Visit note: wildlife survey company, new aircraft

The customer counts birds and maps wetland for landowners. Propeller drones scare the birds, so they want a flapping-wing drone (an ornithopter) with a steerable tail. Their own workshop will build and mend it, ten a year. It is a premium tool: low mass and easy repair come before price.

What they need:

- Span 1.5 m.
- Ready to fly with its battery, 510 g.
- Payload up to 520 g. It varies from job to job and is simply tied on.
- Cruise at about 6 m/s with 4 wing beats a second, and 5.5 beats a second at full throttle.
- It must bear a 2 g pull at 1 kg flying mass, at full throttle.
- Power from the packs they already own: four cells, 16.5 V, 450 mAh, 16 x 61 x 25 mm, 52 g, XT30 plug. The aircraft may draw 200 W at most.
- It carries their computer module (40 mm square, holes 36 mm apart), their navigation unit (26 x 30 mm, 10 mm high) and its 50 mm antenna disc, which needs a clear view of the sky.
- If the motor's supply fails in the air, the pilot must still be able to steer.
- Crews change the pack without tools, and a damaged wing in the field with hand tools.
- Screws, clips and nuts must be standard catalogue sizes, because the vans carry a small stock.

It flies outdoors in dry weather only and is stored indoors. Dust and grass seed are normal.

At ten a year they don't want to pay for moulds or press tools. Otherwise they have no view on how it is made or who supplies it.

---

**What the wing beat asks**

Mass and beat rate set everything else. At 1 kg and 2 g each wing lifts 10 N, and I place that 325 mm out: 10 x 0.325 = 3.3 N m at the hinge. I estimate a wing's inertia at 0.0067 kg m2. With a stroke of 49 degrees at 5.5 Hz, turning it round is hardest at the top, where the linkage gives 0.0067 x 0.60 x 34.6² = 4.8 N m. Lift peaks in mid-downstroke instead, so I design each root for 6.7 N m, not the full 8.1. That leaves 1.9 N m for the lift at the top, which must be measured before release.

The stroke is therefore a choice about load. A 12 mm crank on a 30 mm wing lever gives 49 degrees, from 38 up to 11 down. A 15 mm crank would give about 60 degrees and raise the inertia part to about 6.4 N m, so I stay at 12.

**One motor, two gear stages**

A strong servo in each wing would save the crank and push rods, but it would have to reverse its own rotor eleven times a second at full throttle. With a crank the motor runs one way. Full throttle is 330 rpm at the crank, and a small outrunner wants about 14,000, so I need about 42:1. In one stage, a 12-tooth pinion of module 0.5 would need a 504-tooth wheel, 252 mm across. Two stages do it: 12 to 72 teeth of module 0.5, then 10 to 70 of module 0.8, on centres of 21 and 32 mm. Both pinions have shifted profiles, since 12 and 10 teeth would otherwise be undercut.

The motor is a 28 mm, 1,130 rpm/V type, which gives 8.45 mN m per ampere. At 12 A the crank gets 0.00845 x 12 x 42 x 0.92 = 3.9 N m. I estimate the peak demand of both wings at 3.2 N m at 4 Hz and 3.9 at 5.5 Hz. Full throttle at 2 g leaves no reserve.

The pinions are hardened 42CrMo4. The wheels are hard-anodised 7075 with six spokes, which saves mass at the price of wear, so the main gear is a greased wearing part.

**From crank to wing**

The crankshaft turns across the body and the wings swing about an axis along it, so each push rod has a ball joint at both ends. At the top of the stroke the rod pulls 24.5 mm from the hinge: 6.7 / 0.0245 = 274 N. With both wings loaded alike, each crank bearing (7 x 14 x 5) carries its own rod's 274 N against 510 N static. At the root of the crank's square, 11.5 mm from the rod, bending is about 125 MPa before the notch. Doubled for the notch, that is 250 MPa, against a fatigue strength of about 500 for quenched and tempered 42CrMo4.

For the hinge I compare two pins side by side with one shared pin. Two pins would have to stand at least 12 mm apart to clear the bearings' flanges, which takes broader supports and a second set of clips. So both wings share one 3 mm pin. Each root is a lopsided Y with arms 9 and 15.3 mm from the spar's line. Two identical roots, one turned about, interleave and leave both spars in line. The nearer bearing takes 274 x 15.3 / 24.3 = 172 N against 270 static.

A root is a sintered nylon core, 12 mm thick, between two bonded 1 mm plates of 7075. The plates carry the bending. Beside the push rod's ball each plate is down to two legs 4.5 mm wide. It carries 6.7 / 0.013 = 515 N there, and the leg toward the nearer bearing takes 15.3 / 24.3 of it: 324 N over 4.5 mm2, or 72 MPa. The spar is a bought carbon tube, 6 x 4 mm, at up to 6,700 / 17 = 394 MPa. That is high for so thin a tube, so it is the first piece to load-test.

**Wings and tail**

Five 1.5 mm carbon ribs a side, on chords from 360 mm at the root to 175 at the outermost, carry 48 g/m2 ripstop. The area is about 0.45 m2. At 6 m/s and 1.12 kg, fully loaded, that asks a mean lift coefficient of 1.1, which is high, and about 0.6 without payload. Each rib passes through closed bores in two printed fittings, so its lift bears on plastic, and the glue there only stops sliding and turning.

The tail sits on a 12 x 11 mm carbon boom, its pivot 472 mm behind the crankshaft. A fin fixed to the boom would be struck by the elevator, which rises 178 mm at 355 mm from its pivot when 30 degrees up. So the fin rides on the elevator and turns there as the rudder. Each surface has a 0.5 N m micro servo, good for about 0.31 N m in steady work. A horn of 11 mm on a lever of 19 gives the elevator 0.54 N m, and a lever of 15 gives the rudder 0.42. I estimate demands of 0.54 and 0.25 N m at 20 degrees and 6.1 m/s, so the elevator has no steady reserve beyond that angle.

**Body plates and the mass they cost**

Two 1.5 mm plates, 20 mm apart, hold the gearbox and the crankshaft. A moulded shell would need tooling that ten a year can't repay. Carbon sheet here and in the neck would save about 22 g, but its cut edges splinter and it wears reamers, and the bearing seats are reamed to 0.02 mm play. I choose 7075, routed, and use 1.2 mm for the neck plates. Spacers with spigots in reamed holes keep the two plates' seats in line.

The other processes follow the volume. Shafts, pins, bushes and rods are turned, pinions and wheels hobbed, supports and cranks milled. The more heavily loaded fittings are sintered in PA12, the others printed in PLA, and cloth is laser-cut, which seals its edge. Motor, servos, bearings, ball links, tubes and fasteners are bought.

**Head and wiring**

The carrier board sits in a nylon nose cage and the computer hangs below the cage's floor, with the navigation unit on a deck above and the antenna on the sloping roof. The pack lies on a tray over the motor under a strap. Its leads run outside the neck, so it lifts out with them. On the carrier board the supply passes a current shunt and then forks: 20 A fuse to the motor, a separate 4 A fuse to servos and radio. The tail's leads cross the motor on a shelf, are tied beside the main gear and run through the boom.

**Building and mending**

Shafts, mount, motor, spacers and boom go on the right plate. The left plate then slides over bearings and spigots. Neck plates and cranks follow. The hinge is built complete on its pin, which lines up its three supports, and only then screwed between the plates. Push rods, head, tail and wings come last. To change a wing, a crew lifts the taped lap of the centre skin and slackens two screws across the slit in the root.

**Check against the brief**

The model below has no gear cover; it can't be released before that cover and the glide with a dead motor are settled.

- Span: met, 1,500 mm with the wings level and unloaded.
- 510 g: missed. I estimate 595 g before wiring. The 42 g motor and the aluminium plates are the main causes, and carbon plates are the first saving to try. They save only 22 of the 85 g: would the customer accept about 573 g plus wiring and a gear cover?
- 520 g payload: tied to the rear foot spacer, near the centre of mass. Flight to be tested.
- 2 g at 1 kg and full throttle: to be tested. The motor has no reserve, and each crank pin is an M3 screw that holds its ball joint from one side. It takes 274 x 5.5 = 1.5 N m at the crank's face and must stay tight: slack, the screw alone would be bent at over 1,000 MPa. The ball's end face, 5.2 mm across with a 3 mm bore, has 14.2 mm2 and a section modulus of 12.3 mm3, so it stays closed from 1,507 x 14.2 / 12.3 = 1,740 N. A class 12.9 screw tightened to 2 N m clamps with about 2 / (0.2 x 0.003) = 3,300 N, and its thread is glued in. With full payload it flies at 1.12 kg, and the same loads then stand for 1.8 g.
- Beat rate: 5.5 Hz needs 13,860 rpm, and the motor's no-load speed is 18,600. To be tested under load, and down to what voltage it holds: at the 12.8 V cut-off the no-load speed is only 14,500.
- 6 m/s: to be tested.
- 200 W: held by a cap; full throttle under it is to be tested. The motor alone could take up to 16.5 x 12 = 198 W, and servos and computer come on top. So the carrier board measures the pack's whole current ahead of the fork and cuts the throttle back at 200 W. At that power the pack's 0.45 x 14.8 = 6.7 Wh last two minutes at most. The peak at 5.5 Hz needs 3.9 x 34.6 / 0.92 = 147 W at the motor's shaft, which leaves 53 W for its losses, the servos and the computer; if that measures too little, a motor with smaller losses must replace it.
- Customer's pack and modules: met for size. The tray takes 16.4 x 61.4 mm, the computer's posts stand 36 mm apart, the deck has 30 mm of headroom and the disc lies on a 40 x 46 mm pad. The antenna leans 34 degrees forward on its roof, so its reception is to be tested.
- Steering after a motor supply fault: separate fuse provided, to be tested. Nothing locks the wings for a glide: lift drives them to the top of the stroke, 38 degrees up, and holds them there. Only cos 38° = 0.79 of it then points upward, so the glide needs at least 6 / √0.79 = 6.8 m/s, and steering in it must be shown in flight. At 20 degrees the elevator then asks 0.54 x (6.8 / 6.1)² = 0.67 N m, more than its steady 0.54, so it needs a stronger servo.
- Pack and wing changes: met, but the pack comes out only with the wings raised, because the centre skin lies over it.
- Catalogue fasteners: met, at a cost of about 11 g. M2 screws of 18, 25 and 30 mm, M2.5 screws of 30 mm, M2.5 button-head screws and M2 and M2.5 lock nuts would fit more closely, but they lie outside the usual standards' ranges, and the vans would have to stock them specially. So the roots have M2 x 16 with plain nuts and locking compound (14 + 1.6 = 15.6 mm). The boom's inserts, the aerial and the nose cage have M3 x 30 with lock nuts (at most 25.4 + 4 = 29.4 mm). The body has M2.5 cap heads, with washers over the spacers' reamed holes. The pins' clips are DIN 6799 2.3. The two screws that free each wing are M2 x 20 with a second plain nut instead of compound (14 + 2 x 1.6 = 17.2 mm), so that a crew can lock them again in the field.
- Ten a year without moulds or press tools: met, as none of the processes above needs them.
- Dry weather with dust and grass seed: missed. Only the bearings are shielded, so both reach the open gears. A light cover must keep them, fingers and payload cord out, at some cost in mass. Its shape has still to be worked out: it must clear both gear meshes, the leads tied beside the main gear and the cord on the rear foot spacer, and come off for greasing. Sun is a further doubt: black PLA softens from about 55 °C, so all the printed PLA fittings, which also hold the camber cords and the centre skin, must change to a plastic that bears more heat.
- Cost: not costed.

One more weak spot: the motor's power plug hangs several millimetres lower than the feet, so a belly landing touches it first. The computer's sockets hang about 2 mm lower than the feet too. Before release the plug must move up and the nose needs a skid, which isn't in the model yet.

design.py (build123d, millimetres) builds the pieces and their assembly, and ends with product, the parts list, where each made piece names the folder of its shop programs. Part 1 of 3:

FILE: design.py
"""X runs to its left wing, y aft along the boom, z up. Places are measured from the middle of the crankshaft."""

import functools
import math

from build123d import *


# ---------------------------------------------------------------- body
AXLE_Z = 40                                     # crankshaft above the lowest point
PLATE = 1.5
GAP = 20                                        # between the side plates
INNER, OUTER = GAP / 2, GAP / 2 + PLATE         # x of a side plate's faces
EDGE_BREAK = 0.3                                # the router chamfers the side plates' cut edges on both faces
M2_HOLE, M25_HOLE, M3_HOLE, PILOT = 2.2, 2.7, 3.2, 1.7
M25_CORE, M3_CORE = 2.05, 2.5
PRINT_PLAY = 0.2                                # on the diameter of a printed seat
SPACER_D, SPACER_THREAD = 5, 7                  # tapped M2.5
SPIGOT_HOLE, SPIGOT_D, SPIGOT = 3.5, 3.48, 1.3  # the spacers' ends stand in reamed holes and keep the plates' bearing seats in line
REAR_FOOT, FRONT_FOOT = (35, -28), (-35, -28)
TRAY_EYES = [(-22.5, 25), (-75, 6)]
BODY_SPACERS = [REAR_FOOT, (38, 17.5), (-59, -20), TRAY_EYES[0]]
NECK_SPACERS = [FRONT_FOOT, TRAY_EYES[1]]
CAGE_BOLTS = [(-122, 32), (-122, -8)]
BOOM_D, BOOM_BORE, BOOM_FROM, BOOM_TO = 12, 11, 35, 452              # carbon tube 12 x 11
INSERT_Y, INSERT_LONG, INSERT_BOLT_Z, INSERT_SLIT = (38, 96), 6, 9, 0.6               # split blocks between the plates
BOND_LINE = 0.05                                # epoxy between them and the boom
POST_Y, POST_D, POST_TOP, POST_SEAT, COLLAR_D, COLLAR_LONG = 250, 4, 46, 9, 18, 10    # holds the centre skin's rear edge
TAPPING_LONG, CAP_SCREW_Z = 6.5, -5             # all tapping screws; the one that pinches the post, under the cap's top
AERIAL, AERIAL_D, AERIAL_TOP, AERIAL_FOOT = (-14.5, 82, 4), 3, 58, 2                  # foot of the aerial's tube; its socket's lug is this thick

# corners of the plates as (y, z, radius)
SIDE_OUTLINE = [(100, 13, 3), (100, -13, 3), (80, -11, 60), (56, -16, 40), (35.5, -34, 4), (22, -16, 25), (0, -9, 25), (-21, -16, 25),
                (-33, -33, 4), (-60, -27, 35), (-79, -2, 25), (-78, 34, 4), (-50, 44, 70), (-18, 48, 1.5), (-18, 26, 2), (-3, 26, 2),
                (-3, 47, 1.5), (3, 47, 1.5), (3, 26, 2), (18, 26, 2), (18, 47, 1.5), (26, 47, 3), (42, 27, 40), (60, 16, 50), (80, 11, 60)]
SIDE_WINDOWS = [[(41.5, 21, 1.5), (59, 11.5, 40), (79, 7, 60), (92, 7.5, 1.5), (92, -7.5, 1.5), (79, -7, 60), (55, -12, 40), (41.5, -22.5, 1.5)],
                [(24, 27, 1.5), (35.5, 27, 1.5), (24, 42, 1.2)],
                [(34.5, 2, 1.5), (34.5, 20.5, 2), (14, 21.5, 6), (9.7, 2, 1.5)],
                [(34.5, -2, 1.5), (10, -2, 1.2), (9.5, -6.5, 1.2), (24, -12, 20), (34.5, -25, 1.5)],
                [(-9, 5, 1.5), (-14, 21.5, 5), (-30, 19.5, 4), (-37, 13, 2), (-29, 6, 2)],
                [(-10, 1.5, 2), (-25.5, 2.5, 2), (-25.5, -11.5, 1.5), (-10, -5, 2)],
                [(-30, -7, 1.5), (-35, -7, 1.5), (-41, -15, 8), (-52, -20, 1.2), (-51, -24, 1.5), (-38, -24, 2), (-30, -18, 3)],
                [(-24, 43, 2), (-50, 39.5, 60), (-70, 32, 2), (-71, 13, 1.5), (-55, 21.5, 20), (-40, 20, 10), (-27, 24, 2), (-24, 31, 3)]]
WEB_HOLE = (0, 16, 10)                          # y, z, diameter
NECK_PLATE, NECK_TOP = 1.2, 35.5
NECK_OUTLINE = [(-75, NECK_TOP, 3), (-126, NECK_TOP, 3), (-126, -12, 3), (-112, -12, 6), (-76, -29, 90), (-31, -32.5, 3.5), (-31, -24, 3.5),
                (-73, -23.5, 60), (-110, -6, 1.5), (-109, 1.5, 1.5), (-71, 1.5, 3), (-71, 10, 2), (-75, 12, 2)]
NECK_WINDOWS = [[(-80, 30, 2), (-117, 30, 1.5), (-80, 8, 1.5)], [(-121, 27, 1.5), (-121, 6, 2), (-86, 6, 1.2)]]

# ---------------------------------------------------------------- flapping drive, 42:1
PRESSURE_ANGLE, BACKLASH = 20, 0.05             # tooth form
FINE, COARSE = 0.5, 0.8                         # modules of the first and second stage
FINE_SHIFT, COARSE_SHIFT, PINION_TIP = 0.3, 0.45, 10.2               # no undercut; the second pinion's tips are turned down to leave a land
MOTOR_TEETH, MIDDLE_TEETH, PINION_TEETH, MAIN_TEETH = 12, 72, 10, 70 # 6:1 and 7:1
MIDDLE_Y = -COARSE * (PINION_TEETH + MAIN_TEETH) / 2
MOTOR_Y = MIDDLE_Y - FINE * (MOTOR_TEETH + MIDDLE_TEETH) / 2
MIDDLE_FACE, MAIN_FACE, PINION_FACE, SPOKES = 4, 8, 9, 6             # both meshes run in MoS2 grease; face widths
MAIN_RIM, MAIN_HUB, MAIN_SPOKE = 49, 15, 2.2    # inside the rim, across the hub, across a spoke
MIDDLE_RIM, MIDDLE_HUB, MIDDLE_SPOKE = 31, 11, 2
MIDDLE_X = -PINION_FACE / 2 - MIDDLE_FACE
SPOKE_FILLET = 1.6
PRESS, SQUARE_TIGHT = 0.03, 0.02                # interference of the middle gear's seat and of the crankshaft's squares
MIDDLE_SEAT, MOTOR_SHAFT, MOTOR_PINION_X, MOTOR_PINION_FACE = 5.5, 3.17, -9, 5.5      # 1/8 inch motor shaft
PINION_BORE = MOTOR_SHAFT - 0.02
MOTOR_D, MOTOR_LONG, MOTOR_OPENING, MOUNT_THICK = 28, 28, 30, 7.5
MOTOR_HOLES = [(0, 9.5), (0, -9.5), (-8, 0)]    # the 16 and 19 mm pattern of a 28 mm outrunner
MOUNT_PILOT, MOUNT_LIP = MOTOR_D + 0.03, 2      # three lips centre the motor's base
DOWELS, DOWEL_D, DOWEL_LONG, DOWEL_TIGHT = [(-6, 6), (-6, -6)], 2.5, 6, 0.01          # from mount to plate: they set the first mesh
DOWEL_HOLE = DOWEL_D + 0.03                     # pressed into the mount, the dowels slip into the plate; the play takes up the scatter of their distance
CRANK_BEARING = dict(bore=7, ring=8.8, outside=14, wide=5, flange=16, lip=1.1)        # F687ZZ, 510 N static
MIDDLE_BEARING = dict(bore=4, ring=5.8, outside=8, wide=3, flange=9.2, lip=0.6)       # MF84ZZ, 140 N static
HINGE_BEARING = dict(bore=4, ring=5.8, outside=10, wide=4, flange=11.6, lip=0.8)      # MF104ZZ, 270 N static
SEAT_PLAY, JOURNAL_TIGHT, END_FLOAT = 0.02, 0.002, 0.05              # outer rings slide into their seats with retaining compound; inner rings are pressed on
CRANK_JOURNAL, MIDDLE_JOURNAL, GEAR_SEAT = CRANK_BEARING["bore"] + JOURNAL_TIGHT, MIDDLE_BEARING["bore"] + JOURNAL_TIGHT, MIDDLE_SEAT + PRESS
CRANK_SHOULDER = INNER - CRANK_BEARING["lip"] - END_FLOAT
MIDDLE_SHOULDER = INNER - MIDDLE_BEARING["lip"] - END_FLOAT
MIDDLE_END = INNER + 2.5
SHAFT_COLLAR, SHAFT_BELLY, GEAR_SQUARE, GEAR_LEAD_IN = 8.5, 9.5, 7.5, 8.2             # a square drives the main gear
SQUARE, SQUARE_ROOT = 5.5, 0.3                  # the cranks' squares and the radius at their roots
THROW, CRANK_X, CRANK_THICK, CRANK_HUB, CRANK_EYE = 12, 14.5, 6, 12, 9                # gives a stroke of 49 degrees
SHAFT_END, END_THREAD = CRANK_X + CRANK_THICK - END_FLOAT, 6.5
BIG_BALL = dict(bore=3, ball=7, neck=4.4, wide=11, ring=10.5, thick=3, shank=4.8, reach=15, thread=7.5)  # M3 ball link with a PTFE liner
SMALL_BALL = dict(bore=2, ball=4.8, neck=3, wide=6, ring=7, thick=2.2, shank=3.6, reach=12, thread=7)  # M2 ball link
ROD_X = CRANK_X + CRANK_THICK + BIG_BALL["wide"] / 2
ROD_D, ROD_THREAD, ROD_RELIEF = 4, 6.5, (2.3, 1.1)                   # threads on which the ball ends are clocked and locked

# ---------------------------------------------------------------- wing hinge and roots
HINGE_Z, LEVER, DIHEDRAL = 45, 30, 38           # hinge above the crankshaft; wrist from the hinge; degrees
PIN_D, CLIP_GROOVE, CLIP_THICK, PIN_END = 3, 2.3, 0.6, 1.2                            # grooves for DIN 6799 2.3
PIN_GROUND = PIN_D - 0.02
ARM, CENTRE_SUPPORT, END_SUPPORT = 4, 12, 5     # along the hinge pin
BUSH_NOSE, BUSH_COLLAR, BUSH_D = 1, 0.5, 5.5    # a bush in each bearing stands out of its arm on both sides and spaces the hinge
BUSH_PITCH = BUSH_NOSE + ARM + HINGE_BEARING["lip"] + BUSH_COLLAR
SUPPORT_SCREW_Z, SUPPORT_FOOT, SUPPORT_THREAD = 41, 38, 6
REAR_ARM = CENTRE_SUPPORT / 2 + BUSH_NOSE + ARM / 2
FRONT_ARM = -(REAR_ARM + BUSH_PITCH)
END_SUPPORT_Y = CENTRE_SUPPORT / 2 + 2 * BUSH_PITCH + END_SUPPORT / 2
ROOT_PLATE = 1
HOLDER, HOLDER_SLIT, WAIST, REAMED = 6, 1, 5.5, 0.03                 # half its height; the slit; half its waist; play on a bolt or running pin
ROOT_TAIL, ROOT_END, FORK, FORK_OUT, SPAR_FROM = -9.8, 64, BIG_BALL["wide"] / 2, 10, 39
ROOT_OUTLINE = [(ROOT_TAIL, REAR_ARM - ARM / 2, 1.9), (15, REAR_ARM - ARM / 2, 15), (23, FORK, 10), (37, FORK, 2.5), (37, -FORK, 2.5), (24, -FORK, 5),
                (12, FRONT_ARM + ARM / 2, 10), (ROOT_TAIL, FRONT_ARM + ARM / 2, 1.9), (ROOT_TAIL, FRONT_ARM - ARM / 2, 1.9), (13.5, FRONT_ARM - ARM / 2, 12),
                (25, -FORK_OUT, 3), (45, -FORK_OUT, 5), (50, -WAIST, 3), (56, -WAIST, 1.2), (57.5, -8, 1.5), (ROOT_END, -8, 2.5), (ROOT_END, 8, 2.5), (57.5, 8, 1.5),
                (56, WAIST, 1.2), (50, WAIST, 3), (45, FORK_OUT, 5), (23, FORK_OUT, 10), (15, REAR_ARM + ARM / 2, 15), (ROOT_TAIL, REAR_ARM + ARM / 2, 1.9)]
ROOT_SCREWS = [(s, y) for y in (REAR_ARM, FRONT_ARM) for s in (-7.4, 7.4)] + [(45, -5.3), (60.5, -5.3)]
SLIT_SCREWS = [(45, 5.3), (60.5, 5.3)]          # these draw the spar's socket shut; each has two nuts, locked against each other

# ---------------------------------------------------------------- wings, as the air loads them
# A wing is built face down on a flat table: its fittings' backs lie on the table while the connectors' glue sets, so at rest it has neither twist nor bow.
# Every bay's cloth is longer than the rib pitch; the slack lets the air twist and fill it.
HALF_SPAN, SPAR_D, SPAR_BORE = 750, 6, 4        # carbon tube
BOW = 11
RIB_D, RIB_RISE, CAP_SEAT = 1.5, 5, 5           # carbon rod; its axis above the spar's; its depth in a cap
RIB_PITCH = 150
RIBS = [((k + 0.5) * RIB_PITCH, *rib) for k, rib in enumerate(      # station; chord, twist
    [(360, 3.5), (355, 8), (345, 10), (295, 12), (175, 8.5)])]     # the ribs fly straight with their cords let out; a shorter loop bows a rib's front half
SPAR_MARKS = [ROOT_END, *(rib[0] for rib in RIBS), HALF_SPAN - 1]
SKIN_TIP, TIP_CAP = (727, 10, RIBS[-1][2]), 22
CLOTH = 0.1                                     # 48 g/m2 ripstop nylon
SECTIONS = (-92, 274)                           # y of the two sections that the skins are lofted between
LAND, LAND_R, LAP, TIP_LAP = 7, 10, 5, 20       # half the flat of the cloth over a rib; the crease beside it; laps at root and tip
TAPE, TAPE_ENDS = 12, (6, 12)                   # ripstop tape under each rib, and how far it stops short of the front and rear edge
BILLOWS = [(15, 0.65, 0.65), (15, 0.4, 0.7), (17, 0.4, 0.7), (21, 0.35, 0.7)]        # each bay: slope of its flanks; their share of it, front and rear
HUMP, KEEL, PLEAT, PLEAT_R = 122, (2, 5), 2.5, 2.5                 # the slack centre skin: its height in front; its middle's half width, front and rear; its folds
PLEAT_SLOPES = (70, 25, -20, -54, -8)           # outward from its middle
FITTING, RIB_LEAD_IN = 3.8, 0.3                 # across the rib fittings, which close round the rib
SADDLE, HOOK = 12, 8                            # lengths of connector and hook along the rib

# ---------------------------------------------------------------- tail
PIVOT_Y, ELEVATOR, ELEVATOR_TRAVEL, RUDDER_TRAVEL = 472, 9, 30, 40
TAIL_ROD, SWEEP, FIN_SWEEP = 3, 35, 34          # carbon tube 3 x 2; degrees
TAIL_APEX, TAIL_CHORD, BATTEN_Y = -3, 380, 300
EDGE_SOCKET, CENTRE_SOCKET = (22, 40), (35, 49)                      # from the apex; from the pivot
RUDDER_Y, HUB_TOP, FIN_TOP, PIVOT_BORE = 30, 7, 27, PIN_D + REAMED   # rudder pivot
FIN_FOOT_Z, FIN_FOOT, FIN_APEX, FIN_EDGE, FIN_SOCKET, FIN_BATTEN = 13, (6, 355), (8, 19), 465, 16, 300
FIN_CLOTH_FROM, FIN_HEM = FIN_APEX[0] + FIN_SOCKET + 1, 2            # the cloth's front edge, and how far it stands past the rods
SPINE, TONGUE, CHEEK, KNUCKLE, SIDE_PLAY = 4.7, 9, 12, 11, 0.25      # half widths of the hub, its barrel and the fork; knuckle diameter
SKID, SKID_BAR = 33, 3                          # under the boom's axis: it lands before the elevator's link does
SLEEVE_D, SLEEVE_FROM, CLAMP_AT, CLAMP_SLIT = 16, -58, (-53, 10.5), 2  # slit clamp on the boom
SERVO = dict(long=23, wide=12, below=16, above=7, nose=5.5, lugs=32, holes=28, horn_face=14)   # 23 x 12 micro servo, lugs 28 apart
HORN, LEVER_THICK = 11, 4                       # linkage
HORN_ROOM = 10.5                                # radius kept free for the rudder horn's idle arm
ELEVATOR_LEVER, RUDDER_LEVER = 19, 15           # a servo's 120 degrees swing the elevator through 60 (2:1), the rudder through 80 (1.5:1)
ELEVATOR_SERVO, RUDDER_SERVO = (-4, -35, -15), (0, 0, 17)            # shaft at the lugs, from the pivot
SERVO_HOLES = [SERVO["nose"] - SERVO["long"] / 2 + way * SERVO["holes"] / 2 for way in (1, -1)]
LINK_OFF = SERVO["horn_face"] + SMALL_BALL["wide"] / 2

# ---------------------------------------------------------------- head and electrics
CAGE_W, CAGE_WALL, CAGE_SHEET = 64, 1.6, 1.2    # sides and rear
CAGE_FRONT, CAGE_REAR, CAGE_FLOOR, CAGE_BROW, CAGE_ROOF, ROOF_SLOPE = -205, -128, -18, 25, 52, 34
ROOF_FROM = CAGE_FRONT + (CAGE_ROOF - CAGE_BROW) / math.tan(math.radians(ROOF_SLOPE))
CAGE_OUTLINE = [(CAGE_FRONT, CAGE_FLOOR, 1), (CAGE_REAR, CAGE_FLOOR, 4), (CAGE_REAR, CAGE_ROOF, 10), (ROOF_FROM, CAGE_ROOF, 3), (CAGE_FRONT, CAGE_BROW, 4)]
CAGE_WINDOW = [(-195, -10, 4), (-136, -10, 4), (-136, 45, 6), (-167, 45, 4), (-195, 24, 4)]
DECK_Z, STACK_Y, STACK_HOLES, STACK_FOOT, STACK_TOP = 9, -165, 36, -19.2, -8
BOARD, BOARD_CORNER = (50, 44, 1.6), 2
BAR_Y, BAR_LONG, BAR_THICK, BAR_SCREW_X, LED_X = -158, 110, 5, 24, 51
BAR_POCKETS, BAR_ROOF = [(0, 39, 9), (38, 19, 5.6), (-38, 19, 5.6)], 1.2              # x, length and width, from below
ANTENNA_D, ANTENNA_UP, PAD = 50, 19, (40, 46, 5)
BATTERY, BATTERY_Y, TRAY_Z, STRAP_Y = (16, 61, 25), -58, 21.5, -66   # 4S 450 mAh pack on its tray
TRAY_FLOOR, TRAY_EYE, TRAY_RAIL, TRAY_LIP, STRAP = 1.5, 8.2, 3, (2, 9), 10            # floor, eyes, side rails, front stop, strap's width
GUARD_Y, GUARD = (-108, -84), (5, 0.8)          # rubber channel on the right neck plate, under the pack's leads; its depth and wall
SHELF_X, SHELF_Y, SHELF_Z, SHELF_WALL = 3.2, (-60, -27), 15, 1       # carries the tail's leads over the motor
TIES, TIE, BUNDLE = [(15.5, 19.4, 26.2), (27, -2, 2)], (2.5, 1), 3.4   # y, and z of the plate's bar that each goes round; its section; the leads under it
POWER_PADS = {"battery -": (-12, 18), "battery +": (-6, 18), "drive +": (6, 18), "drive -": (12, 18)}           # on the carrier board
SOCKETS = {"elevator": (22, 9), "rudder": (22, 1.5), "throttle": (22, -6),            # JST ZH with 3, 3 and 2 poles; only the servos share a plug, and their pin-out
           "receiver": (-22, 8), "navigation": (-22, 0), "markers": (-22, -8.5)}      # JST SH with 3, 5 and 4 poles
HEADER_X, HEADER_ROWS, HEADER_PITCH = -16.5, 12, 2.54                # the NanoPi NEO's 2 x 12 header along its side edge


# ================================================================ helpers
def rounded(corners, plane=Plane.XY):
    """A flat outline through (u, v, corner radius)."""
    with BuildSketch(plane) as outline:
        with BuildLine():
            FilletPolyline(*[c[:2] for c in corners], radius=[c[2] for c in corners], close=True)
        make_face()
    return outline.sketch


def polar(r, degrees):
    return r * math.cos(math.radians(degrees)), r * math.sin(math.radians(degrees))


def over_teeth(module, count, shift):
    return module * (count + 2 + 2 * shift)


def teeth(module, count, shift, over=None):
    """The face of an involute spur gear, with a tooth on +X."""
    alpha, pitch = math.radians(PRESSURE_ANGLE), module * count / 2
    base, tip, root = pitch * math.cos(alpha), (over or over_teeth(module, count, shift)) / 2, pitch - module * (1.25 - shift)
    involute = lambda a: math.tan(a) - a
    thick = module * (math.pi / 2 + 2 * shift * math.tan(alpha)) - BACKLASH
    half = lambda r: math.degrees(thick / 2 / pitch + involute(alpha) - involute(math.acos(min(base / r, 1))))
    start, step, edges = max(base, root), 360 / count, []
    radii = [start + (tip - start) * f for f in (0, 0.15, 0.5, 1)]
    for a in (k * step for k in range(count)):
        for way in (-1, 1):
            edges.append(Edge.make_spline([Vector(*polar(r, a + way * half(r))) for r in radii]))
            if root < start:
                edges.append(Edge.make_line(polar(root, a + way * half(start)), polar(start, a + way * half(start))))
        edges.append(Edge.make_three_point_arc(polar(tip, a - half(tip)), polar(tip, a), polar(tip, a + half(tip))))
        edges.append(Edge.make_three_point_arc(polar(root, a + half(start)), polar(root, a + step / 2), polar(root, a + step - half(start))))
    return Face(Wire(edges))


def spoke_windows(hub, rim, spoke):
    with BuildSketch() as windows:
        Circle(rim / 2)
        Circle(hub / 2, mode=Mode.SUBTRACT)
        with PolarLocations(rim / 4, SPOKES):
            Rectangle(rim / 2 + 1, spoke, mode=Mode.SUBTRACT)
        fillet(windows.vertices(), SPOKE_FILLET)
    return windows.sketch


def turned(profile):
    """A round piece from (diameter, z) corners."""
    with BuildPart() as piece:
        with BuildSketch(Plane.XZ):
            Polygon(*[(d / 2, z) for d, z in profile], align=None)
        revolve(axis=Axis.Z)
    return piece.part


def across(x, y, z, way=1):
    """A place whose Z points across the body, to the left (1) or right (-1), with Y up."""
    return Plane((x, y, z), x_dir=(0, way, 0), z_dir=(way, 0, 0)).location


def along(x, y, z, way=1):
    """A place whose Z points aft (1) or forward (-1), with X to the left."""
    return Plane((x, y, z), x_dir=(1, 0, 0), z_dir=(0, way, 0)).location


ON_BASE = (Align.CENTER, Align.CENTER, Align.MIN)
HANGING = (Align.CENTER, Align.CENTER, Align.MAX)
FLIP = Rot(180, 0, 0)


# ================================================================ body
SUPPORT_SCREWS = [(y, SUPPORT_SCREW_Z) for y in (-END_SUPPORT_Y, 0, END_SUPPORT_Y)]
INSERT_BOLTS = [(y, z) for y in INSERT_Y for z in (INSERT_BOLT_Z, -INSERT_BOLT_Z)]
AERIAL_BOLT = (INSERT_Y[1], INSERT_BOLT_Z)
BEARING_SEATS = [(0, CRANK_BEARING["outside"] + SEAT_PLAY), (MIDDLE_Y, MIDDLE_BEARING["outside"] + SEAT_PLAY)]


def side_plate(carries_motor):
    with BuildPart() as plate:
        extrude(rounded(SIDE_OUTLINE), PLATE, dir=(0, 0, 1))
        for window in SIDE_WINDOWS:
            extrude(rounded(window), PLATE, dir=(0, 0, 1), mode=Mode.SUBTRACT)
        with BuildSketch():
            for y, d in BEARING_SEATS:
                with Locations((y, 0)):
                    Circle(d / 2)
            with Locations(WEB_HOLE[:2]):
                Circle(WEB_HOLE[2] / 2)
            with Locations(*BODY_SPACERS, *NECK_SPACERS):
                Circle(SPIGOT_HOLE / 2)
            with Locations(*SUPPORT_SCREWS):
                Circle(M25_HOLE / 2)
            with Locations(*INSERT_BOLTS):
                Circle(M3_HOLE / 2)
            with Locations((MOTOR_Y, 0)):
                Circle(4 if carries_motor else MOTOR_OPENING / 2)
                if carries_motor:
                    with Locations(*MOTOR_HOLES):
                        Circle(M3_HOLE / 2)
                    with Locations(*DOWELS):
                        Circle(DOWEL_HOLE / 2)
        extrude(amount=PLATE, mode=Mode.SUBTRACT)
    return plate.part


def make_right_plate():
    return side_plate(True)


def make_left_plate():
    return side_plate(False)


def make_neck_plate():
    with BuildPart() as plate:
        extrude(rounded(NECK_OUTLINE), NECK_PLATE, dir=(0, 0, 1))
        for window in NECK_WINDOWS:
            extrude(rounded(window), NECK_PLATE, dir=(0, 0, 1), mode=Mode.SUBTRACT)
        with Locations(*NECK_SPACERS):
            Hole(M25_HOLE / 2)
        with Locations(*CAGE_BOLTS):
            Hole(M3_HOLE / 2)
    return plate.part


SPACER_END = [(SPIGOT_D - 0.4, -SPIGOT), (SPIGOT_D, 0.2 - SPIGOT), (SPIGOT_D, 0), (SPACER_D, 0)]


def make_spacer():
    with BuildPart() as spacer:
        add(turned([(0, -SPIGOT), *SPACER_END, *[(d, GAP - z) for d, z in SPACER_END[::-1]], (0, GAP + SPIGOT)]))
        Hole(M25_CORE / 2)
        with Locations((0, 0, -SPIGOT), (0, 0, GAP + SPIGOT - SPACER_THREAD)):
            Cylinder(2.5 / 2, SPACER_THREAD, align=ON_BASE, mode=Mode.SUBTRACT)      # M2.5
    return spacer.part


def support_outline():
    """A hinge support seen along the pin: the shoulders fall away under the swinging roots."""
    foot, shoulder = SUPPORT_FOOT - HINGE_Z, SUPPORT_SCREW_Z - HINGE_Z + 3
    return [(-INNER, foot, 1), (INNER, foot, 1), (INNER, shoulder, 1), (0, 5, 4), (-INNER, shoulder, 1)]


def support(thick):
    with BuildPart() as block:
        extrude(rounded(support_outline()), thick, dir=(0, 0, 1))
        Hole(PIN_D / 2)
        with Locations(across(0, SUPPORT_SCREW_Z - HINGE_Z, thick / 2)):
            Hole(M25_CORE / 2)
            with Locations((0, 0, -INNER), (0, 0, INNER - SUPPORT_THREAD)):
                Cylinder(2.5 / 2, SUPPORT_THREAD, align=ON_BASE, mode=Mode.SUBTRACT)  # M2.5
    return block.part


def make_end_support():
    return support(END_SUPPORT)


def make_centre_support():
    return support(CENTRE_SUPPORT)


def make_boom_insert():
    """Two halves are bonded round the boom, which keys it against rolling, and bolted between the side plates."""
    with BuildPart() as insert:
        with BuildSketch():
            with Locations(((INNER + INSERT_SLIT / 2) / 2, 0)):
                RectangleRounded(INNER - INSERT_SLIT / 2, 2 * INSERT_BOLT_Z + 6, 1)
            Circle(BOOM_D / 2 + BOND_LINE, mode=Mode.SUBTRACT)
        extrude(amount=INSERT_LONG)
        with Locations(*[across(0, z, INSERT_LONG / 2) for z in (INSERT_BOLT_Z, -INSERT_BOLT_Z)]):
            Hole((M3_HOLE + PRINT_PLAY) / 2)
    return insert.part


def make_post_collar():
    with BuildPart() as collar:
        Cylinder(COLLAR_D / 2, COLLAR_LONG)
        with Locations(along(0, BOOM_D / 2 - 1, 0)):
            Box(POST_D + 4, COLLAR_LONG, POST_SEAT + 2, align=ON_BASE)
        Hole((BOOM_D + PRINT_PLAY) / 2)
        with Locations(along(0, BOOM_D / 2 + 1, 0)):
            Cylinder((POST_D + PRINT_PLAY) / 2, POST_SEAT, align=ON_BASE, mode=Mode.SUBTRACT)
    return collar.part


def make_post_cap():
    """Its top, z = 0, is the land for the centre skin and leans with it; a screw from the front holds it on the post."""
    upright = Rot(KEEL_SLOPE, 0, 0)
    with BuildPart() as cap:
        with BuildSketch(Plane.XY.offset(-2)):
            with Locations((0, -3)):
                SlotOverall(14, 8, rotation=90)
        extrude(amount=2)
        with Locations(upright * Pos(0, 0, -1)):
            Cylinder(3.5, 7, align=HANGING)
        with Locations(upright * Pos(0, 0, -1)):
            Box(5, TAPPING_LONG + 1.5, 6.5, align=(Align.CENTER, Align.MAX, Align.MAX))
        with Locations(upright * Pos(0, 0, -2)):
            Cylinder((POST_D + PRINT_PLAY) / 2, 7, align=HANGING, mode=Mode.SUBTRACT)
        with Locations(upright * along(0, 0, CAP_SCREW_Z, -1)):
            Cylinder(PILOT / 2, 2 * TAPPING_LONG, align=ON_BASE, mode=Mode.SUBTRACT)
    return cap.part


def make_aerial_socket():
    """Origin on the foot of the aerial's tube. Its lug lies on the right plate, under the rear insert's upper bolt."""
    face, bolt = -OUTER - AERIAL[0], (INSERT_Y[1] - AERIAL[1], INSERT_BOLT_Z - AERIAL[2])
    with BuildPart() as socket:
        with BuildSketch(Plane.XY.offset(-1.5)):
            RectangleRounded(2 * face, 2 * face, 1)
        extrude(amount=bolt[1] + 5)
        with BuildSketch(Plane.YZ.offset(face)):
            with Locations((bolt[0] / 2 + 1.5, bolt[1])):
                SlotCenterToCenter(bolt[0] - 3, 6)
            with Locations(bolt):
                Circle((M3_HOLE + PRINT_PLAY) / 2, mode=Mode.SUBTRACT)
        extrude(amount=-AERIAL_FOOT)
        Cylinder((AERIAL_D + PRINT_PLAY) / 2, 2 * bolt[1], align=ON_BASE, mode=Mode.SUBTRACT)
        Hole(1)
    return socket.part


def make_battery_tray():
    """Hangs on two spacers and keeps the battery off the gears, between a front lip and the rear eye.
    The strap stays threaded through its notches; the left plate closes the cable shelf under it."""
    (rear_y, rear_z), (front_y, front_z) = TRAY_EYES
    half, under = INNER - 0.1, TRAY_Z - TRAY_FLOOR
    room = (BATTERY[0] + 2 * PRINT_PLAY, BATTERY[1] + 2 * PRINT_PLAY)
    nose = BATTERY_Y - room[1] / 2 - TRAY_LIP[0]
    with BuildPart() as tray:
        with BuildSketch(Plane.YZ):
            Polygon((nose, under), (rear_y, under), (rear_y, rear_z), (rear_y - TRAY_EYE / 2, TRAY_Z + TRAY_RAIL), (STRAP_Y - STRAP, TRAY_Z + TRAY_RAIL),
                    (nose + TRAY_LIP[0], TRAY_Z + TRAY_LIP[1]), (nose, TRAY_Z + TRAY_LIP[1]), align=None)
            with Locations(*TRAY_EYES):
                Circle(TRAY_EYE / 2)
        extrude(amount=half, both=True)
        with Locations((0, BATTERY_Y, TRAY_Z)):
            Box(*room, BATTERY[2], align=ON_BASE, mode=Mode.SUBTRACT)
        with Locations(*[(side * (BATTERY[0] / 2 + 2), STRAP_Y, under) for side in (1, -1)]):
            Box(4, STRAP + 1, BATTERY[2], align=ON_BASE, mode=Mode.SUBTRACT)
        with Locations((0, front_y, front_z)):
            Box(6, 5, TRAY_Z - front_z - 1, align=ON_BASE)
        with BuildSketch(Plane.XZ.offset(-SHELF_Y[1])):
            Polygon((SHELF_X, SHELF_Z), (INNER - 0.2, SHELF_Z), (INNER - 0.2, SHELF_Z + SHELF_WALL), (SHELF_X + SHELF_WALL, SHELF_Z + SHELF_WALL),
                    (SHELF_X + SHELF_WALL, TRAY_Z - 1), (SHELF_X, TRAY_Z - 1), align=None)
        extrude(amount=SHELF_Y[1] - SHELF_Y[0])
        with Locations(*[across(0, y, z) for y, z in TRAY_EYES]):
            Hole((SPACER_D + PRINT_PLAY) / 2)
    return tray.part


# ================================================================ drive
MOUNT_HALF = [(-4.8, 5, 3), (3.3, 6.2, 1.5), (3.3, 15.6, 1), (-3.3, 15.6, 1), (-3.3, 12.2, 2.5), (-12.2, 3.3, 2.5), (-15.6, 3.3, 1)]
MOUNT_OUTLINE = MOUNT_HALF + [(y, -z, r) for y, z, r in MOUNT_HALF[::-1]]


def make_motor_mount():
    """Open toward the middle gear; its lips centre the motor, and two dowels place it on the plate."""
    with BuildPart() as mount:
        extrude(rounded(MOUNT_OUTLINE), MOUNT_THICK + MOUNT_LIP, dir=(0, 0, 1))
        with Locations((0, 0, MOUNT_THICK)):
            Cylinder(MOUNT_PILOT / 2, MOUNT_LIP, align=ON_BASE, mode=Mode.SUBTRACT)
        with Locations(*MOTOR_HOLES):
            Hole(M3_HOLE / 2)
        with Locations(*DOWELS):
            Hole((DOWEL_D - DOWEL_TIGHT) / 2)
    return mount.part


def make_motor_pinion():
    with BuildPart() as pinion:
        extrude(teeth(FINE, MOTOR_TEETH, FINE_SHIFT), MOTOR_PINION_FACE, dir=(0, 0, 1))
        Hole(PINION_BORE / 2)
    return pinion.part


def pinion_shaft_profile(blank):
    journal, seat, end = MIDDLE_JOURNAL, GEAR_SEAT, MIDDLE_END
    return [(journal - 0.6, -end), (journal, 0.3 - end), (journal, -MIDDLE_SHOULDER), (seat - 0.6, -MIDDLE_SHOULDER), (seat, 0.5 - MIDDLE_SHOULDER),
            (seat, -PINION_FACE / 2), (blank, -PINION_FACE / 2), (blank, PINION_FACE / 2),
            (MIDDLE_SEAT, PINION_FACE / 2), (MIDDLE_SEAT, MIDDLE_SHOULDER), (journal, MIDDLE_SHOULDER), (journal, end - 0.3), (journal - 0.6, end)]


def make_pinion_shaft():
    """Ten teeth are too few for a bore, so they are cut on the shaft; the middle gear stops against them."""
    with BuildPart() as shaft:
        add(turned([(0, -MIDDLE_END), *pinion_shaft_profile(6), (0, MIDDLE_END)]))
        extrude(teeth(COARSE, PINION_TEETH, COARSE_SHIFT, PINION_TIP), PINION_FACE / 2, both=True)
    return shaft.part


def make_middle_gear():
    with BuildPart() as gear:
        extrude(teeth(FINE, MIDDLE_TEETH, -FINE_SHIFT), MIDDLE_FACE, dir=(0, 0, 1))
        extrude(spoke_windows(MIDDLE_HUB, MIDDLE_RIM, MIDDLE_SPOKE), MIDDLE_FACE, mode=Mode.SUBTRACT)
        Hole(MIDDLE_SEAT / 2)
    return gear.part


def make_main_gear():
    """The lead-in of its square faces the crankshaft's shoulder, at z = 0."""
    with BuildPart() as gear:
        extrude(teeth(COARSE, MAIN_TEETH, -COARSE_SHIFT), MAIN_FACE, dir=(0, 0, 1))
        extrude(spoke_windows(MAIN_HUB, MAIN_RIM, MAIN_SPOKE), MAIN_FACE, mode=Mode.SUBTRACT)
        Box(GEAR_SQUARE, GEAR_SQUARE, MAIN_FACE, align=ON_BASE, mode=Mode.SUBTRACT)
        Cone(GEAR_LEAD_IN / 2, 0, GEAR_LEAD_IN / 2, align=ON_BASE, mode=Mode.SUBTRACT)
    return gear.part


SLEEVE_LONG, SLEEVE_BORE = CRANK_SHOULDER - MAIN_FACE / 2, CRANK_BEARING["bore"] + 0.1


def make_gear_sleeve():
    """Keeps the main gear on its shoulder, from the left bearing's inner ring."""
    with BuildPart() as sleeve:
        Cylinder(SHAFT_COLLAR / 2, SLEEVE_LONG, align=ON_BASE)
        Hole(SLEEVE_BORE / 2)
    return sleeve.part


def crankshaft_profile():
    journal, belly_from, belly_to = CRANK_JOURNAL, -MAIN_FACE / 2 - 1.5, MAIN_FACE / 2 - 0.2
    return [(journal - 1.2, -SHAFT_END), (journal, 0.6 - SHAFT_END), (journal, -CRANK_SHOULDER), (SHAFT_COLLAR, -CRANK_SHOULDER), (SHAFT_COLLAR, belly_from - 0.5),
            (SHAFT_BELLY, belly_from), (SHAFT_BELLY, belly_to - 0.8), (SHAFT_BELLY - 1.6, belly_to), (journal, belly_to), (journal, SHAFT_END - 0.6), (journal - 1.2, SHAFT_END)]


def square_flats(square, start, root=0.0):
    """What is milled off a shaft to leave a square, from start up to its end."""
    near, far, top = (square + SQUARE_TIGHT) / 2, SHAFT_BELLY, SHAFT_END + 1
    with BuildPart() as flats:
        for turn in range(0, 360, 90):
            extrude(rounded([(near, start, root), (far, start, 1), (far, top, 1), (near, top, 0.5)], Plane.XZ.rotated((0, 0, turn))), far, both=True)
    return flats.part


def make_crankshaft():
    """Quenched and tempered bar with no cross hole. All three squares are in line, which sets the cranks' phase."""
    with BuildPart() as shaft:
        add(turned([(0, -SHAFT_END), *crankshaft_profile(), (0, SHAFT_END)]))
        add(square_flats(GEAR_SQUARE, -MAIN_FACE / 2), mode=Mode.SUBTRACT)
        with Locations(Pos(), FLIP):
            add(square_flats(SQUARE, CRANK_X, SQUARE_ROOT), mode=Mode.SUBTRACT)
            with Locations((0, 0, SHAFT_END)):
                Cylinder(3 / 2, END_THREAD, align=HANGING, mode=Mode.SUBTRACT)   # M3
        Hole(M3_CORE / 2)
    return shaft.part


def make_crank():
    """Pressed on its square; the chamfer leads it on and clears the square's root."""
    lean = math.degrees(math.asin((CRANK_HUB - CRANK_EYE) / 2 / THROW))
    hub, eye = polar(CRANK_HUB / 2, lean), polar(CRANK_EYE / 2, lean)
    with BuildPart() as crank:
        with BuildSketch():
            Circle(CRANK_HUB / 2)
            with Locations((0, THROW)):
                Circle(CRANK_EYE / 2)
            Polygon(hub, (eye[0], THROW + eye[1]), (-eye[0], THROW + eye[1]), (-hub[0], hub[1]), align=None)
            Rectangle(SQUARE, SQUARE, mode=Mode.SUBTRACT)
        extrude(amount=CRANK_THICK)
        chamfer(crank.faces().sort_by(Axis.Z)[0].inner_wires()[0].edges(), SQUARE_ROOT)
        with Locations((0, THROW)):
            Hole(3 / 2)                         # M3
    return crank.part


WRIST = (polar(LEVER, DIHEDRAL)[0], HINGE_Z + polar(LEVER, DIHEDRAL)[1])
PUSH_ROD = math.dist(WRIST, (ROD_X, THROW))
ROD_MIDDLE = PUSH_ROD / 2 - BIG_BALL["reach"]
LOW_PIN = math.hypot(ROD_X, HINGE_Z + THROW)    # from the hinge to the crank pin at its lowest
STROKE = DIHEDRAL + math.degrees(math.atan2(HINGE_Z + THROW, ROD_X) - math.acos((LEVER ** 2 + LOW_PIN ** 2 - PUSH_ROD ** 2) / (2 * LEVER * LOW_PIN)))


def make_push_rod():
    end = ROD_MIDDLE + ROD_THREAD
    neck, start = ROD_RELIEF[0], ROD_MIDDLE + ROD_RELIEF[1]
    half = [(ROD_D, ROD_MIDDLE), (neck, ROD_MIDDLE), (neck, start), (3, start), (3, end - 0.4), (2.2, end), (0, end)]   # M3 with a relief
    return turned([(d, -z) for d, z in half[::-1]] + half)


# ================================================================ wing roots
def make_root_plate():
    """Bonded to the holder with epoxy and screwed through it, so that the two plates carry the wing's moment as flanges."""
    with BuildPart() as plate:
        extrude(rounded(ROOT_OUTLINE), ROOT_PLATE, dir=(0, 0, 1))
        with Locations(*ROOT_SCREWS, *SLIT_SCREWS):
            Hole(M2_HOLE / 2)
    return plate.part


def make_root_holder():
    """The root's core: seats for both bearings and the wrist bolt, and a socket, reamed to the spar's size, whose slit two screws draw shut."""
    with BuildPart() as holder:
        extrude(rounded(ROOT_OUTLINE), HOLDER, both=True)
        with Locations(*ROOT_SCREWS, *SLIT_SCREWS):
            Hole(M2_HOLE / 2)
        with Locations(along(0, 0, 0)):
            Hole((HINGE_BEARING["outside"] + SEAT_PLAY) / 2)
        with Locations(along(LEVER, 0, 0)):
            Hole((BIG_BALL["bore"] + REAMED) / 2)
        with Locations(across(SPAR_FROM, 0, 0)):
            Cylinder(SPAR_D / 2, ROOT_END, align=ON_BASE, mode=Mode.SUBTRACT)
        with Locations(across(ROOT_END, 0, 0, -1)):
            Cone(SPAR_D / 2 + 0.5, SPAR_D / 2 - 0.5, 1, align=ON_BASE, mode=Mode.SUBTRACT)
        with Locations((SPAR_FROM, 0, 0)):
            Box(ROOT_END, 2 * FORK_OUT, HOLDER_SLIT, align=(Align.MIN, Align.MIN, Align.CENTER), mode=Mode.SUBTRACT)
    return holder.part


BUSH_LONG, BUSH_SHANK = BUSH_PITCH - END_FLOAT, HINGE_BEARING["bore"] - SEAT_PLAY
BUSH_PROFILE = [(BUSH_SHANK - 0.4, BUSH_LONG - BUSH_COLLAR), (BUSH_SHANK, BUSH_LONG - BUSH_COLLAR - 0.3), (BUSH_SHANK, 0), (BUSH_D, 0), (BUSH_D, -BUSH_COLLAR)]


def make_hinge_bush():
    """Bonded in a hinge bearing, its collar on the flange's side: it takes the thrust, and nothing in the hinge is loose."""
    with BuildPart() as bush:
        add(turned([(0, BUSH_LONG - BUSH_COLLAR), *BUSH_PROFILE, (0, -BUSH_COLLAR)]))
        Hole(PIN_D / 2)
    return bush.part


HINGE_GRIP, ELEVATOR_GRIP, RUDDER_GRIP = 2 * END_SUPPORT_Y + END_SUPPORT + 0.2, 2 * CHEEK + 0.4, FIN_TOP + 3 + 0.4
GROOVE = CLIP_THICK + 0.1


def pin(grip):
    """A pivot pin with an E-clip's groove on each side of its grip."""
    d, groove, end = PIN_GROUND, grip / 2 + GROOVE, grip / 2 + GROOVE + PIN_END
    half = [(d, grip / 2), (CLIP_GROOVE, grip / 2), (CLIP_GROOVE, groove), (d, groove), (d, end - 0.3), (d - 0.6, end), (0, end)]
    return turned([(d, -z) for d, z in half[::-1]] + half)


def make_hinge_pin():
    return pin(HINGE_GRIP)


def make_elevator_pin():
    return pin(ELEVATOR_GRIP)


def make_rudder_pin():
    return pin(RUDDER_GRIP)


# ================================================================ wings: X along the root, Y aft, Z above the cloth
def spar_slope(s):
    """The slope grows evenly from rib to rib, so the spar is a chain of arcs."""
    marks = [0, *SPAR_MARKS]
    slopes = [BOW * (1 - (1 - max(m - ROOT_END, 0) / (HALF_SPAN - ROOT_END)) ** 3) for m in marks]
    k = sum(m < s for m in marks[1:-1])
    return slopes[k] + (slopes[k + 1] - slopes[k]) * (s - marks[k]) / (marks[k + 1] - marks[k])


ROOT_SLOPE = spar_slope(RIBS[0][0])


@functools.cache
def station(s, side=1):
    """The place on the spar at s from the hinge."""
    x, z = map(sum, zip(*(polar(s / 1000, spar_slope(s * (k + 0.5) / 1000)) for k in range(1000))))
    return Pos(side * x, 0, z) * Rot(0, -side * spar_slope(s), 0)


def on_rib(rib, y, side=1):
    """The place on a rib's axis at y, with Y along the rib."""
    return station(rib[0], side) * Rot(rib[2], 0, 0) * Pos(0, y, RIB_RISE)


def on_cloth(rib, y):
    """The point at which the cloth lies over a rib, on its fittings' backs, or on the spar's tip."""
    return (on_rib(rib, y) * Pos(0, 0, SPAR_D / 2 - RIB_RISE if rib is SKIN_TIP else FITTING / 2)).position


def in_section(front, rear, y):
    """Where the line through two points passes the section at y, as (x, z)."""
    at = front + (rear - front) * ((y - front.Y) / (rear.Y - front.Y))
    return Vector(at.X, at.Z)


def bridge(start, end, first, last):
    """The corner at which a slope from start meets a slope to end."""
    a, b = Vector(*polar(1, first)), Vector(*polar(1, last))
    return start + a * ((end - start).cross(b).Z / a.cross(b).Z)


def slope(start, end):
    return math.degrees(math.atan2(end.Y - start.Y, end.X - start.X))


def wing_section(k):
    """Corners and their radii across the wing, in the front (0) or rear (1) section. Both have the same slopes, so the cloth between them unrolls."""
    def lands(y):
        ribs = [(in_section(on_cloth(rib, 0), on_cloth(rib, 1), y), Vector(*polar(LAND, spar_slope(rib[0])))) for rib in (*RIBS, SKIN_TIP)]
        return [(at - half, at + half) for at, half in ribs]

    here, middle = lands(SECTIONS[k]), lands(sum(SECTIONS) / 2)
    corners = [(here[0][0] - Vector(*polar(LAP, ROOT_SLOPE)), 0)]
    for n, (flank, *shares) in enumerate(BILLOWS):
        start, end, mean = here[n][1], here[n + 1][0], slope(middle[n][1], middle[n + 1][0])
        along_bay, up = Vector(*polar(1, mean)), Vector(*polar(1, mean + 90))
        crest = (start + end) / 2 + up * (shares[k] * (end - start).dot(along_bay) / 2 * math.tan(math.radians(flank)))
        radius = round(8 / math.tan(math.radians(flank / 2)), -1)
        corners += [(start, LAND_R), (bridge(start, crest, mean + flank, mean), radius), (bridge(crest, end, mean, mean - flank), radius), (end, LAND_R)]
    return corners + [(here[-2][1], LAND_R), (here[-1][0] - Vector(*polar(TIP_LAP, BOW)), LAND_R), (here[-1][1], 0)]


def root_rib(y):
    """The left root rib's top, from the crankshaft."""
    return (Pos(0, 0, HINGE_Z) * Rot(0, -DIHEDRAL, 0) * Pos(on_cloth(RIBS[0], y))).position


KEEL_SLOPE = math.degrees(math.atan2(HUMP - POST_TOP, POST_Y - SECTIONS[0]))


def centre_section(k):
    """From root rib to root rib: a hump in front (0), which folds over into a V at the post (1)."""
    y, (steep, ridge, shoulder, flank, trough) = SECTIONS[k], PLEAT_SLOPES
    land = DIHEDRAL + ROOT_SLOPE
    edge = in_section(root_rib(0), root_rib(1), y) + Vector(*polar(CLOTH, land + 90))
    inner, outer = [Vector(KEEL[k], POST_TOP + (POST_Y - y) * math.tan(math.radians(KEEL_SLOPE)))], [edge - Vector(*polar(LAP + PLEAT, land))]
    if k == 0:
        for long, angle in ((PLEAT, steep), (PLEAT, ridge), (10, shoulder)):
            inner.append(inner[-1] + Vector(*polar(long, angle)))
    else:
        for angle in (trough, flank, shoulder):
            outer.insert(0, outer[0] - Vector(*polar(PLEAT, angle)))
    between = bridge(inner[-1], outer[0], *((flank, trough), (steep, ridge))[k])
    half = [(corner, PLEAT_R) for corner in (*inner, between, *outer)] + [(edge, 0)]
    return [(Vector(-at.X, at.Y), radius) for at, radius in half[::-1]] + half


def wing_planform():
    """Near a half ellipse, through the ribs' ends, with a lap inside the root rib."""
    with BuildSketch() as plan:
        with BuildLine():
            front, rear = (Spline(*[tuple(on_cloth(rib, part * rib[1]))[:2] for rib in (*RIBS, SKIN_TIP)]) for part in (-0.25, 0.75))
            Polyline(front @ 0, front @ 0 - (LAP, 0), rear @ 0 - (LAP, 0), rear @ 0)
            Line(front @ 1, rear @ 1)
        make_face()
    return plan.sketch


def centre_planform():
    """The rear edge is cut forward to the post."""
    front, rear = (root_rib(part * RIBS[0][1]) for part in (-0.25, 0.75))
    half = [(front.X - 2 * CLOTH, front.Y), (rear.X - 2 * CLOTH, rear.Y), (KEEL[1], POST_Y + 4)]
    with BuildSketch() as plan:
        Polygon(*half, *[(-x, y) for x, y in half[::-1]], align=None)
    return plan.sketch


def cloth_strip(corners, y):
    """One section of a skin: the corners are its underside."""
    points = [at for at, _ in corners]
    normals = [Vector(*polar(1, slope(a, b) + 90)) for a, b in zip(points, points[1:])]
    over = [(at + (a + b) * (CLOTH / (1 + a.dot(b))), radius and radius - math.copysign(CLOTH, a.cross(b).Z))
            for (at, radius), a, b in zip(corners, normals[:1] + normals, normals + normals[-1:])]
    return rounded([(at.X, at.Y, radius) for at, radius in corners + over[::-1]], Plane.XZ.offset(-y))


def draped(section, planform):
    with BuildPart() as skin:
        loft([cloth_strip(section(k), y) for k, y in enumerate(SECTIONS)], ruled=True)
        extrude(planform, 200, both=True, mode=Mode.INTERSECT)
    return skin.part


@functools.cache
def make_left_skin():
    return draped(wing_section, wing_planform())


def make_right_skin():
    return mirror(make_left_skin(), Plane.YZ)


def make_centre_skin():
    """Slack with the wings up, nearly taut over the roots with them down; it laps on both wing skins, and its rear middle is fixed to the post."""
    return draped(centre_section, centre_planform())

def make_spar():
    marks = [station(s).position for s in SPAR_MARKS]
    with BuildPart() as spar:
        with BuildLine() as path:
            edge = TangentArc(*marks[:2], tangent=(1, 0, 0))
            for mark in marks[2:]:
                edge = TangentArc(edge @ 1, mark, tangent=edge % 1)
        with BuildSketch(Plane.YZ.offset(ROOT_END)) as section:
            Circle(SPAR_D / 2)
            Circle(SPAR_BORE / 2, mode=Mode.SUBTRACT)
        sweep(path=path.line)
        extrude(section.sketch, SPAR_FROM - ROOT_END)
    return spar.part


def rib_bore(long, height=0.0):
    """A bore along Y through a fitting of that length, chamfered at both mouths, for a rib whose axis lies at that height."""
    bore = RIB_D + PRINT_PLAY
    half = [(bore, long / 2 - RIB_LEAD_IN), (bore + 2 * RIB_LEAD_IN, long / 2), (0, long / 2)]
    return along(0, 0, height) * turned([(d, -z) for d, z in half[::-1]] + half)


def make_connector():
    """Rings both spar and rib, so that the lift bears on its back and the glue only keeps the rib from sliding; the camber cord passes under it."""
    top = RIB_RISE + FITTING / 2
    with BuildPart() as connector:
        with BuildSketch(Plane.YZ):
            Circle(SPAR_D / 2 + 1.3)
            Polygon((-3.5, 1), (3.5, 1), (SADDLE / 2, top - FITTING), (SADDLE / 2, top), (-SADDLE / 2, top), (-SADDLE / 2, top - FITTING), align=None)
            Circle((SPAR_D + PRINT_PLAY) / 2, mode=Mode.SUBTRACT)
        extrude(amount=2.5, both=True)
        add(rib_bore(SADDLE, RIB_RISE), mode=Mode.SUBTRACT)
    return connector.part


def make_hook():
    with BuildPart() as hook:
        with BuildSketch(Plane.YZ):
            Polygon((-HOOK / 2, FITTING / 2), (-HOOK / 2, -2.2), (-1, -5), (3.5, -5), (3.5, -3.6), (0, -3.6), (0, -2.2), (HOOK / 2, -2.2), (HOOK / 2, FITTING / 2), align=None)
        extrude(amount=FITTING / 2, both=True)
        add(rib_bore(HOOK), mode=Mode.SUBTRACT)
    return hook.part


def make_leading_cap():
    """The rib enters from +Y; the camber cord is knotted in the eye."""
    with BuildPart() as cap:
        extrude(rounded([(0, FITTING / 2, 0.3), (-7.5, FITTING / 2, 1.5), (-7.5, -2, 2), (-4.5, -5.5, 2), (0, -5.5, 2)], Plane.YZ), FITTING / 2, both=True)
        with Locations(along(0, 0, 0, -1)):
            Cylinder((RIB_D + PRINT_PLAY) / 2, CAP_SEAT + 0.1, align=ON_BASE, mode=Mode.SUBTRACT)
        with Locations(across(0, -2.6, -3.2)):
            Hole(1)
    return cap.part


def make_trailing_cap():
    with BuildPart() as cap:
        Cylinder(FITTING / 2, CAP_SEAT + 1.5, align=ON_BASE)
        chamfer(cap.edges().sort_by(Axis.Z)[-1], 0.5)
        Cylinder((RIB_D + PRINT_PLAY) / 2, CAP_SEAT + 0.2, align=ON_BASE, mode=Mode.SUBTRACT)
    return cap.part


def make_tip_cap():
    with BuildPart() as cap:
        Cylinder(SPAR_D / 2 + 1.1, TIP_CAP, align=ON_BASE)
        chamfer(cap.edges().sort_by(Axis.Z)[-1], 0.6)
        Cylinder((SPAR_D + PRINT_PLAY) / 2, TIP_CAP - 1, align=ON_BASE, mode=Mode.SUBTRACT)
    return cap.part


# ================================================================ tail: origin on the elevator's pivot
ELEVATOR_SERVO_AT, RUDDER_SERVO_AT = across(*ELEVATOR_SERVO), across(*RUDDER_SERVO, -1)
TAIL_RODS = [Pos(0, TAIL_APEX, 0) * Rot(0, 0, -side * SWEEP) for side in (1, -1)]      # Y runs along the rod
EDGE_ROD = (TAIL_CHORD - TAIL_APEX) / math.cos(math.radians(SWEEP))
FIN_EDGE_AT = Pos(0, *FIN_APEX) * Rot(FIN_SWEEP, 0, 0)
ELEVATOR_LINK_X = ELEVATOR_SERVO[0] + LINK_OFF
RUDDER_LINK_Z = RUDDER_SERVO[2] + HORN - 5      # the horn's eye drops as it swings
POST_WIDE, POST_DEEP = 4.6, 4.7                 # the posts that a servo's lugs are screwed to


def servo_posts(place, reach):
    """Two posts under a servo's lugs, from its far side to `reach` along its own Y."""
    near = -math.copysign(SERVO["wide"] / 2 - 2, reach)
    with BuildPart() as posts:
        with Locations(place), Locations(*[(x, 0) for x in SERVO_HOLES]):
            with Locations((0, (near + reach) / 2)):
                Box(POST_WIDE, abs(reach - near), POST_DEEP, align=HANGING)
            Cylinder(PILOT / 2, POST_DEEP, align=HANGING, mode=Mode.SUBTRACT)
    return posts.part


def make_tail_bracket():
    """Clamps on the boom's end, forks round the hub and carries the elevator servo, whose posts run on into a skid."""
    boom_end, (clamp_y, clamp_z) = BOOM_TO - PIVOT_Y, CLAMP_AT
    servo_x, servo_y, servo_z = ELEVATOR_SERVO
    rear, front = (servo_y + x for x in SERVO_HOLES)
    leg, knee, heel = POST_WIDE / 2, servo_z - SERVO["wide"] / 2 - 0.5, (front + rear) / 2
    skid = [(front - leg, servo_z - 2, 0.5), (front - leg, knee - 1.5, 3), (heel - 1, -SKID, 6), (rear + leg, -SKID, 3), (rear + leg, servo_z - 2, 0.5),
            (rear - leg, servo_z - 2, 0.5), (rear - leg, SKID_BAR - SKID, 2), (heel, SKID_BAR - SKID, 3), (front + leg, knee, 0.5), (front + leg, servo_z - 2, 0.5)]
    with BuildPart() as bracket:
        with Locations(along(0, SLEEVE_FROM, 0)):
            Cylinder(SLEEVE_D / 2, boom_end + 2 - SLEEVE_FROM, align=ON_BASE)
        with BuildSketch(Plane.YZ.offset(TONGUE + SIDE_PLAY), Plane.YZ.offset(-CHEEK)):
            with Locations((boom_end / 2 - 3, 0)):
                SlotCenterToCenter(6 - boom_end, KNUCKLE)
        extrude(amount=CHEEK - TONGUE - SIDE_PLAY)
        with Locations((0, boom_end - 0.5, 0)):
            Box(2 * CHEEK - 1, 5, KNUCKLE - 1)
        with Locations((0, clamp_y, clamp_z - 1)):
            Box(8, 2 * (clamp_y - SLEEVE_FROM), 8)
        add(servo_posts(ELEVATOR_SERVO_AT, -servo_z - 2))
        extrude(rounded(skid, Plane.YZ.offset(servo_x)), POST_DEEP, dir=(-1, 0, 0))
        with Locations(along(0, boom_end, 0)):
            Cylinder((BOOM_D + PRINT_PLAY) / 2, -SLEEVE_FROM, align=HANGING, mode=Mode.SUBTRACT)
            Cylinder(BOOM_BORE / 2 - 0.5, 6, mode=Mode.SUBTRACT)
        with Locations((0, SLEEVE_FROM, 0)):
            Box(CLAMP_SLIT, 44, 20, align=ON_BASE, mode=Mode.SUBTRACT)
        with Locations(Rot(ELEVATOR_TRAVEL, 0, 0) * RUDDER_SERVO_AT * Pos(0, 0, TONGUE)):      # the rudder's horn dips into the right cheek with the elevator up
            Cylinder(HORN_ROOM, CHEEK, align=ON_BASE, mode=Mode.SUBTRACT)
        with Locations(across(0, clamp_y, clamp_z)):
            Hole(M2_HOLE / 2)
        with Locations(across(0, 0, 0)):
            Hole(PIN_D / 2)
    return bracket.part


def hub_fan():
    """The flat of the hub: one finger for each rod."""
    outer, inner = ((TAIL_RODS[0] * Pos(x, EDGE_SOCKET[1], 0)).position for x in (3, -3))
    half = [(16.5, 7.5, 2), (17.5, 16, 5), (outer.X, outer.Y, 1), (inner.X, inner.Y, 1), (14, 23, 2), (5.5, 31, 4), (3, 38, 5), (3, CENTRE_SOCKET[1], 1)]
    return half + [(-x, y, r) for x, y, r in half[::-1]]


def make_tail_hub():
    """Root of the elevator: sockets for its three rods, its lever, the rudder's post and the rudder servo's cradle."""
    cradle = RUDDER_SERVO[2] - SERVO["wide"] / 2 - 0.2
    lever_face = ELEVATOR_LINK_X - SMALL_BALL["wide"] / 2
    with BuildPart() as hub:
        extrude(rounded(hub_fan()), 3, both=True)
        extrude(rounded([(-5, -5, 4.9), (10, -5, 3), (23, -2, 1), (23, cradle, 1), (-10.3, cradle, 0.5), (-10.3, cradle - 2.5, 0.5), (-5, 5, 2)], Plane.YZ), SPINE, both=True)
        with Locations(across(0, 0, 0)):
            Cylinder(4.5, 2 * TONGUE)
        add(servo_posts(RUDDER_SERVO_AT, -7))
        with Locations((0, RUDDER_Y, -3)):
            Cylinder(4.5, HUB_TOP + 3, align=ON_BASE)
        extrude(rounded([(8, 0, 0.5), (19, 0, 0.5), (2.5, -ELEVATOR_LEVER - 5, 3), (-5.5, -ELEVATOR_LEVER - 0.5, 3), (8, -7, 5)], Plane.YZ.offset(lever_face)), LEVER_THICK, dir=(-1, 0, 0))
        with Locations(across(0, 0, 0)):
            Hole(PIVOT_BORE / 2)
        with Locations(across(0, 0, -ELEVATOR_LEVER)):
            Hole(M2_HOLE / 2)
        with Locations((0, RUDDER_Y, 0)):
            Hole(PIN_D / 2)
        with Locations(along(0, CENTRE_SOCKET[0], 0), *[rod * along(0, EDGE_SOCKET[0], 0) for rod in TAIL_RODS]):
            Cylinder((TAIL_ROD + PRINT_PLAY) / 2, 25, align=ON_BASE, mode=Mode.SUBTRACT)
    return hub.part
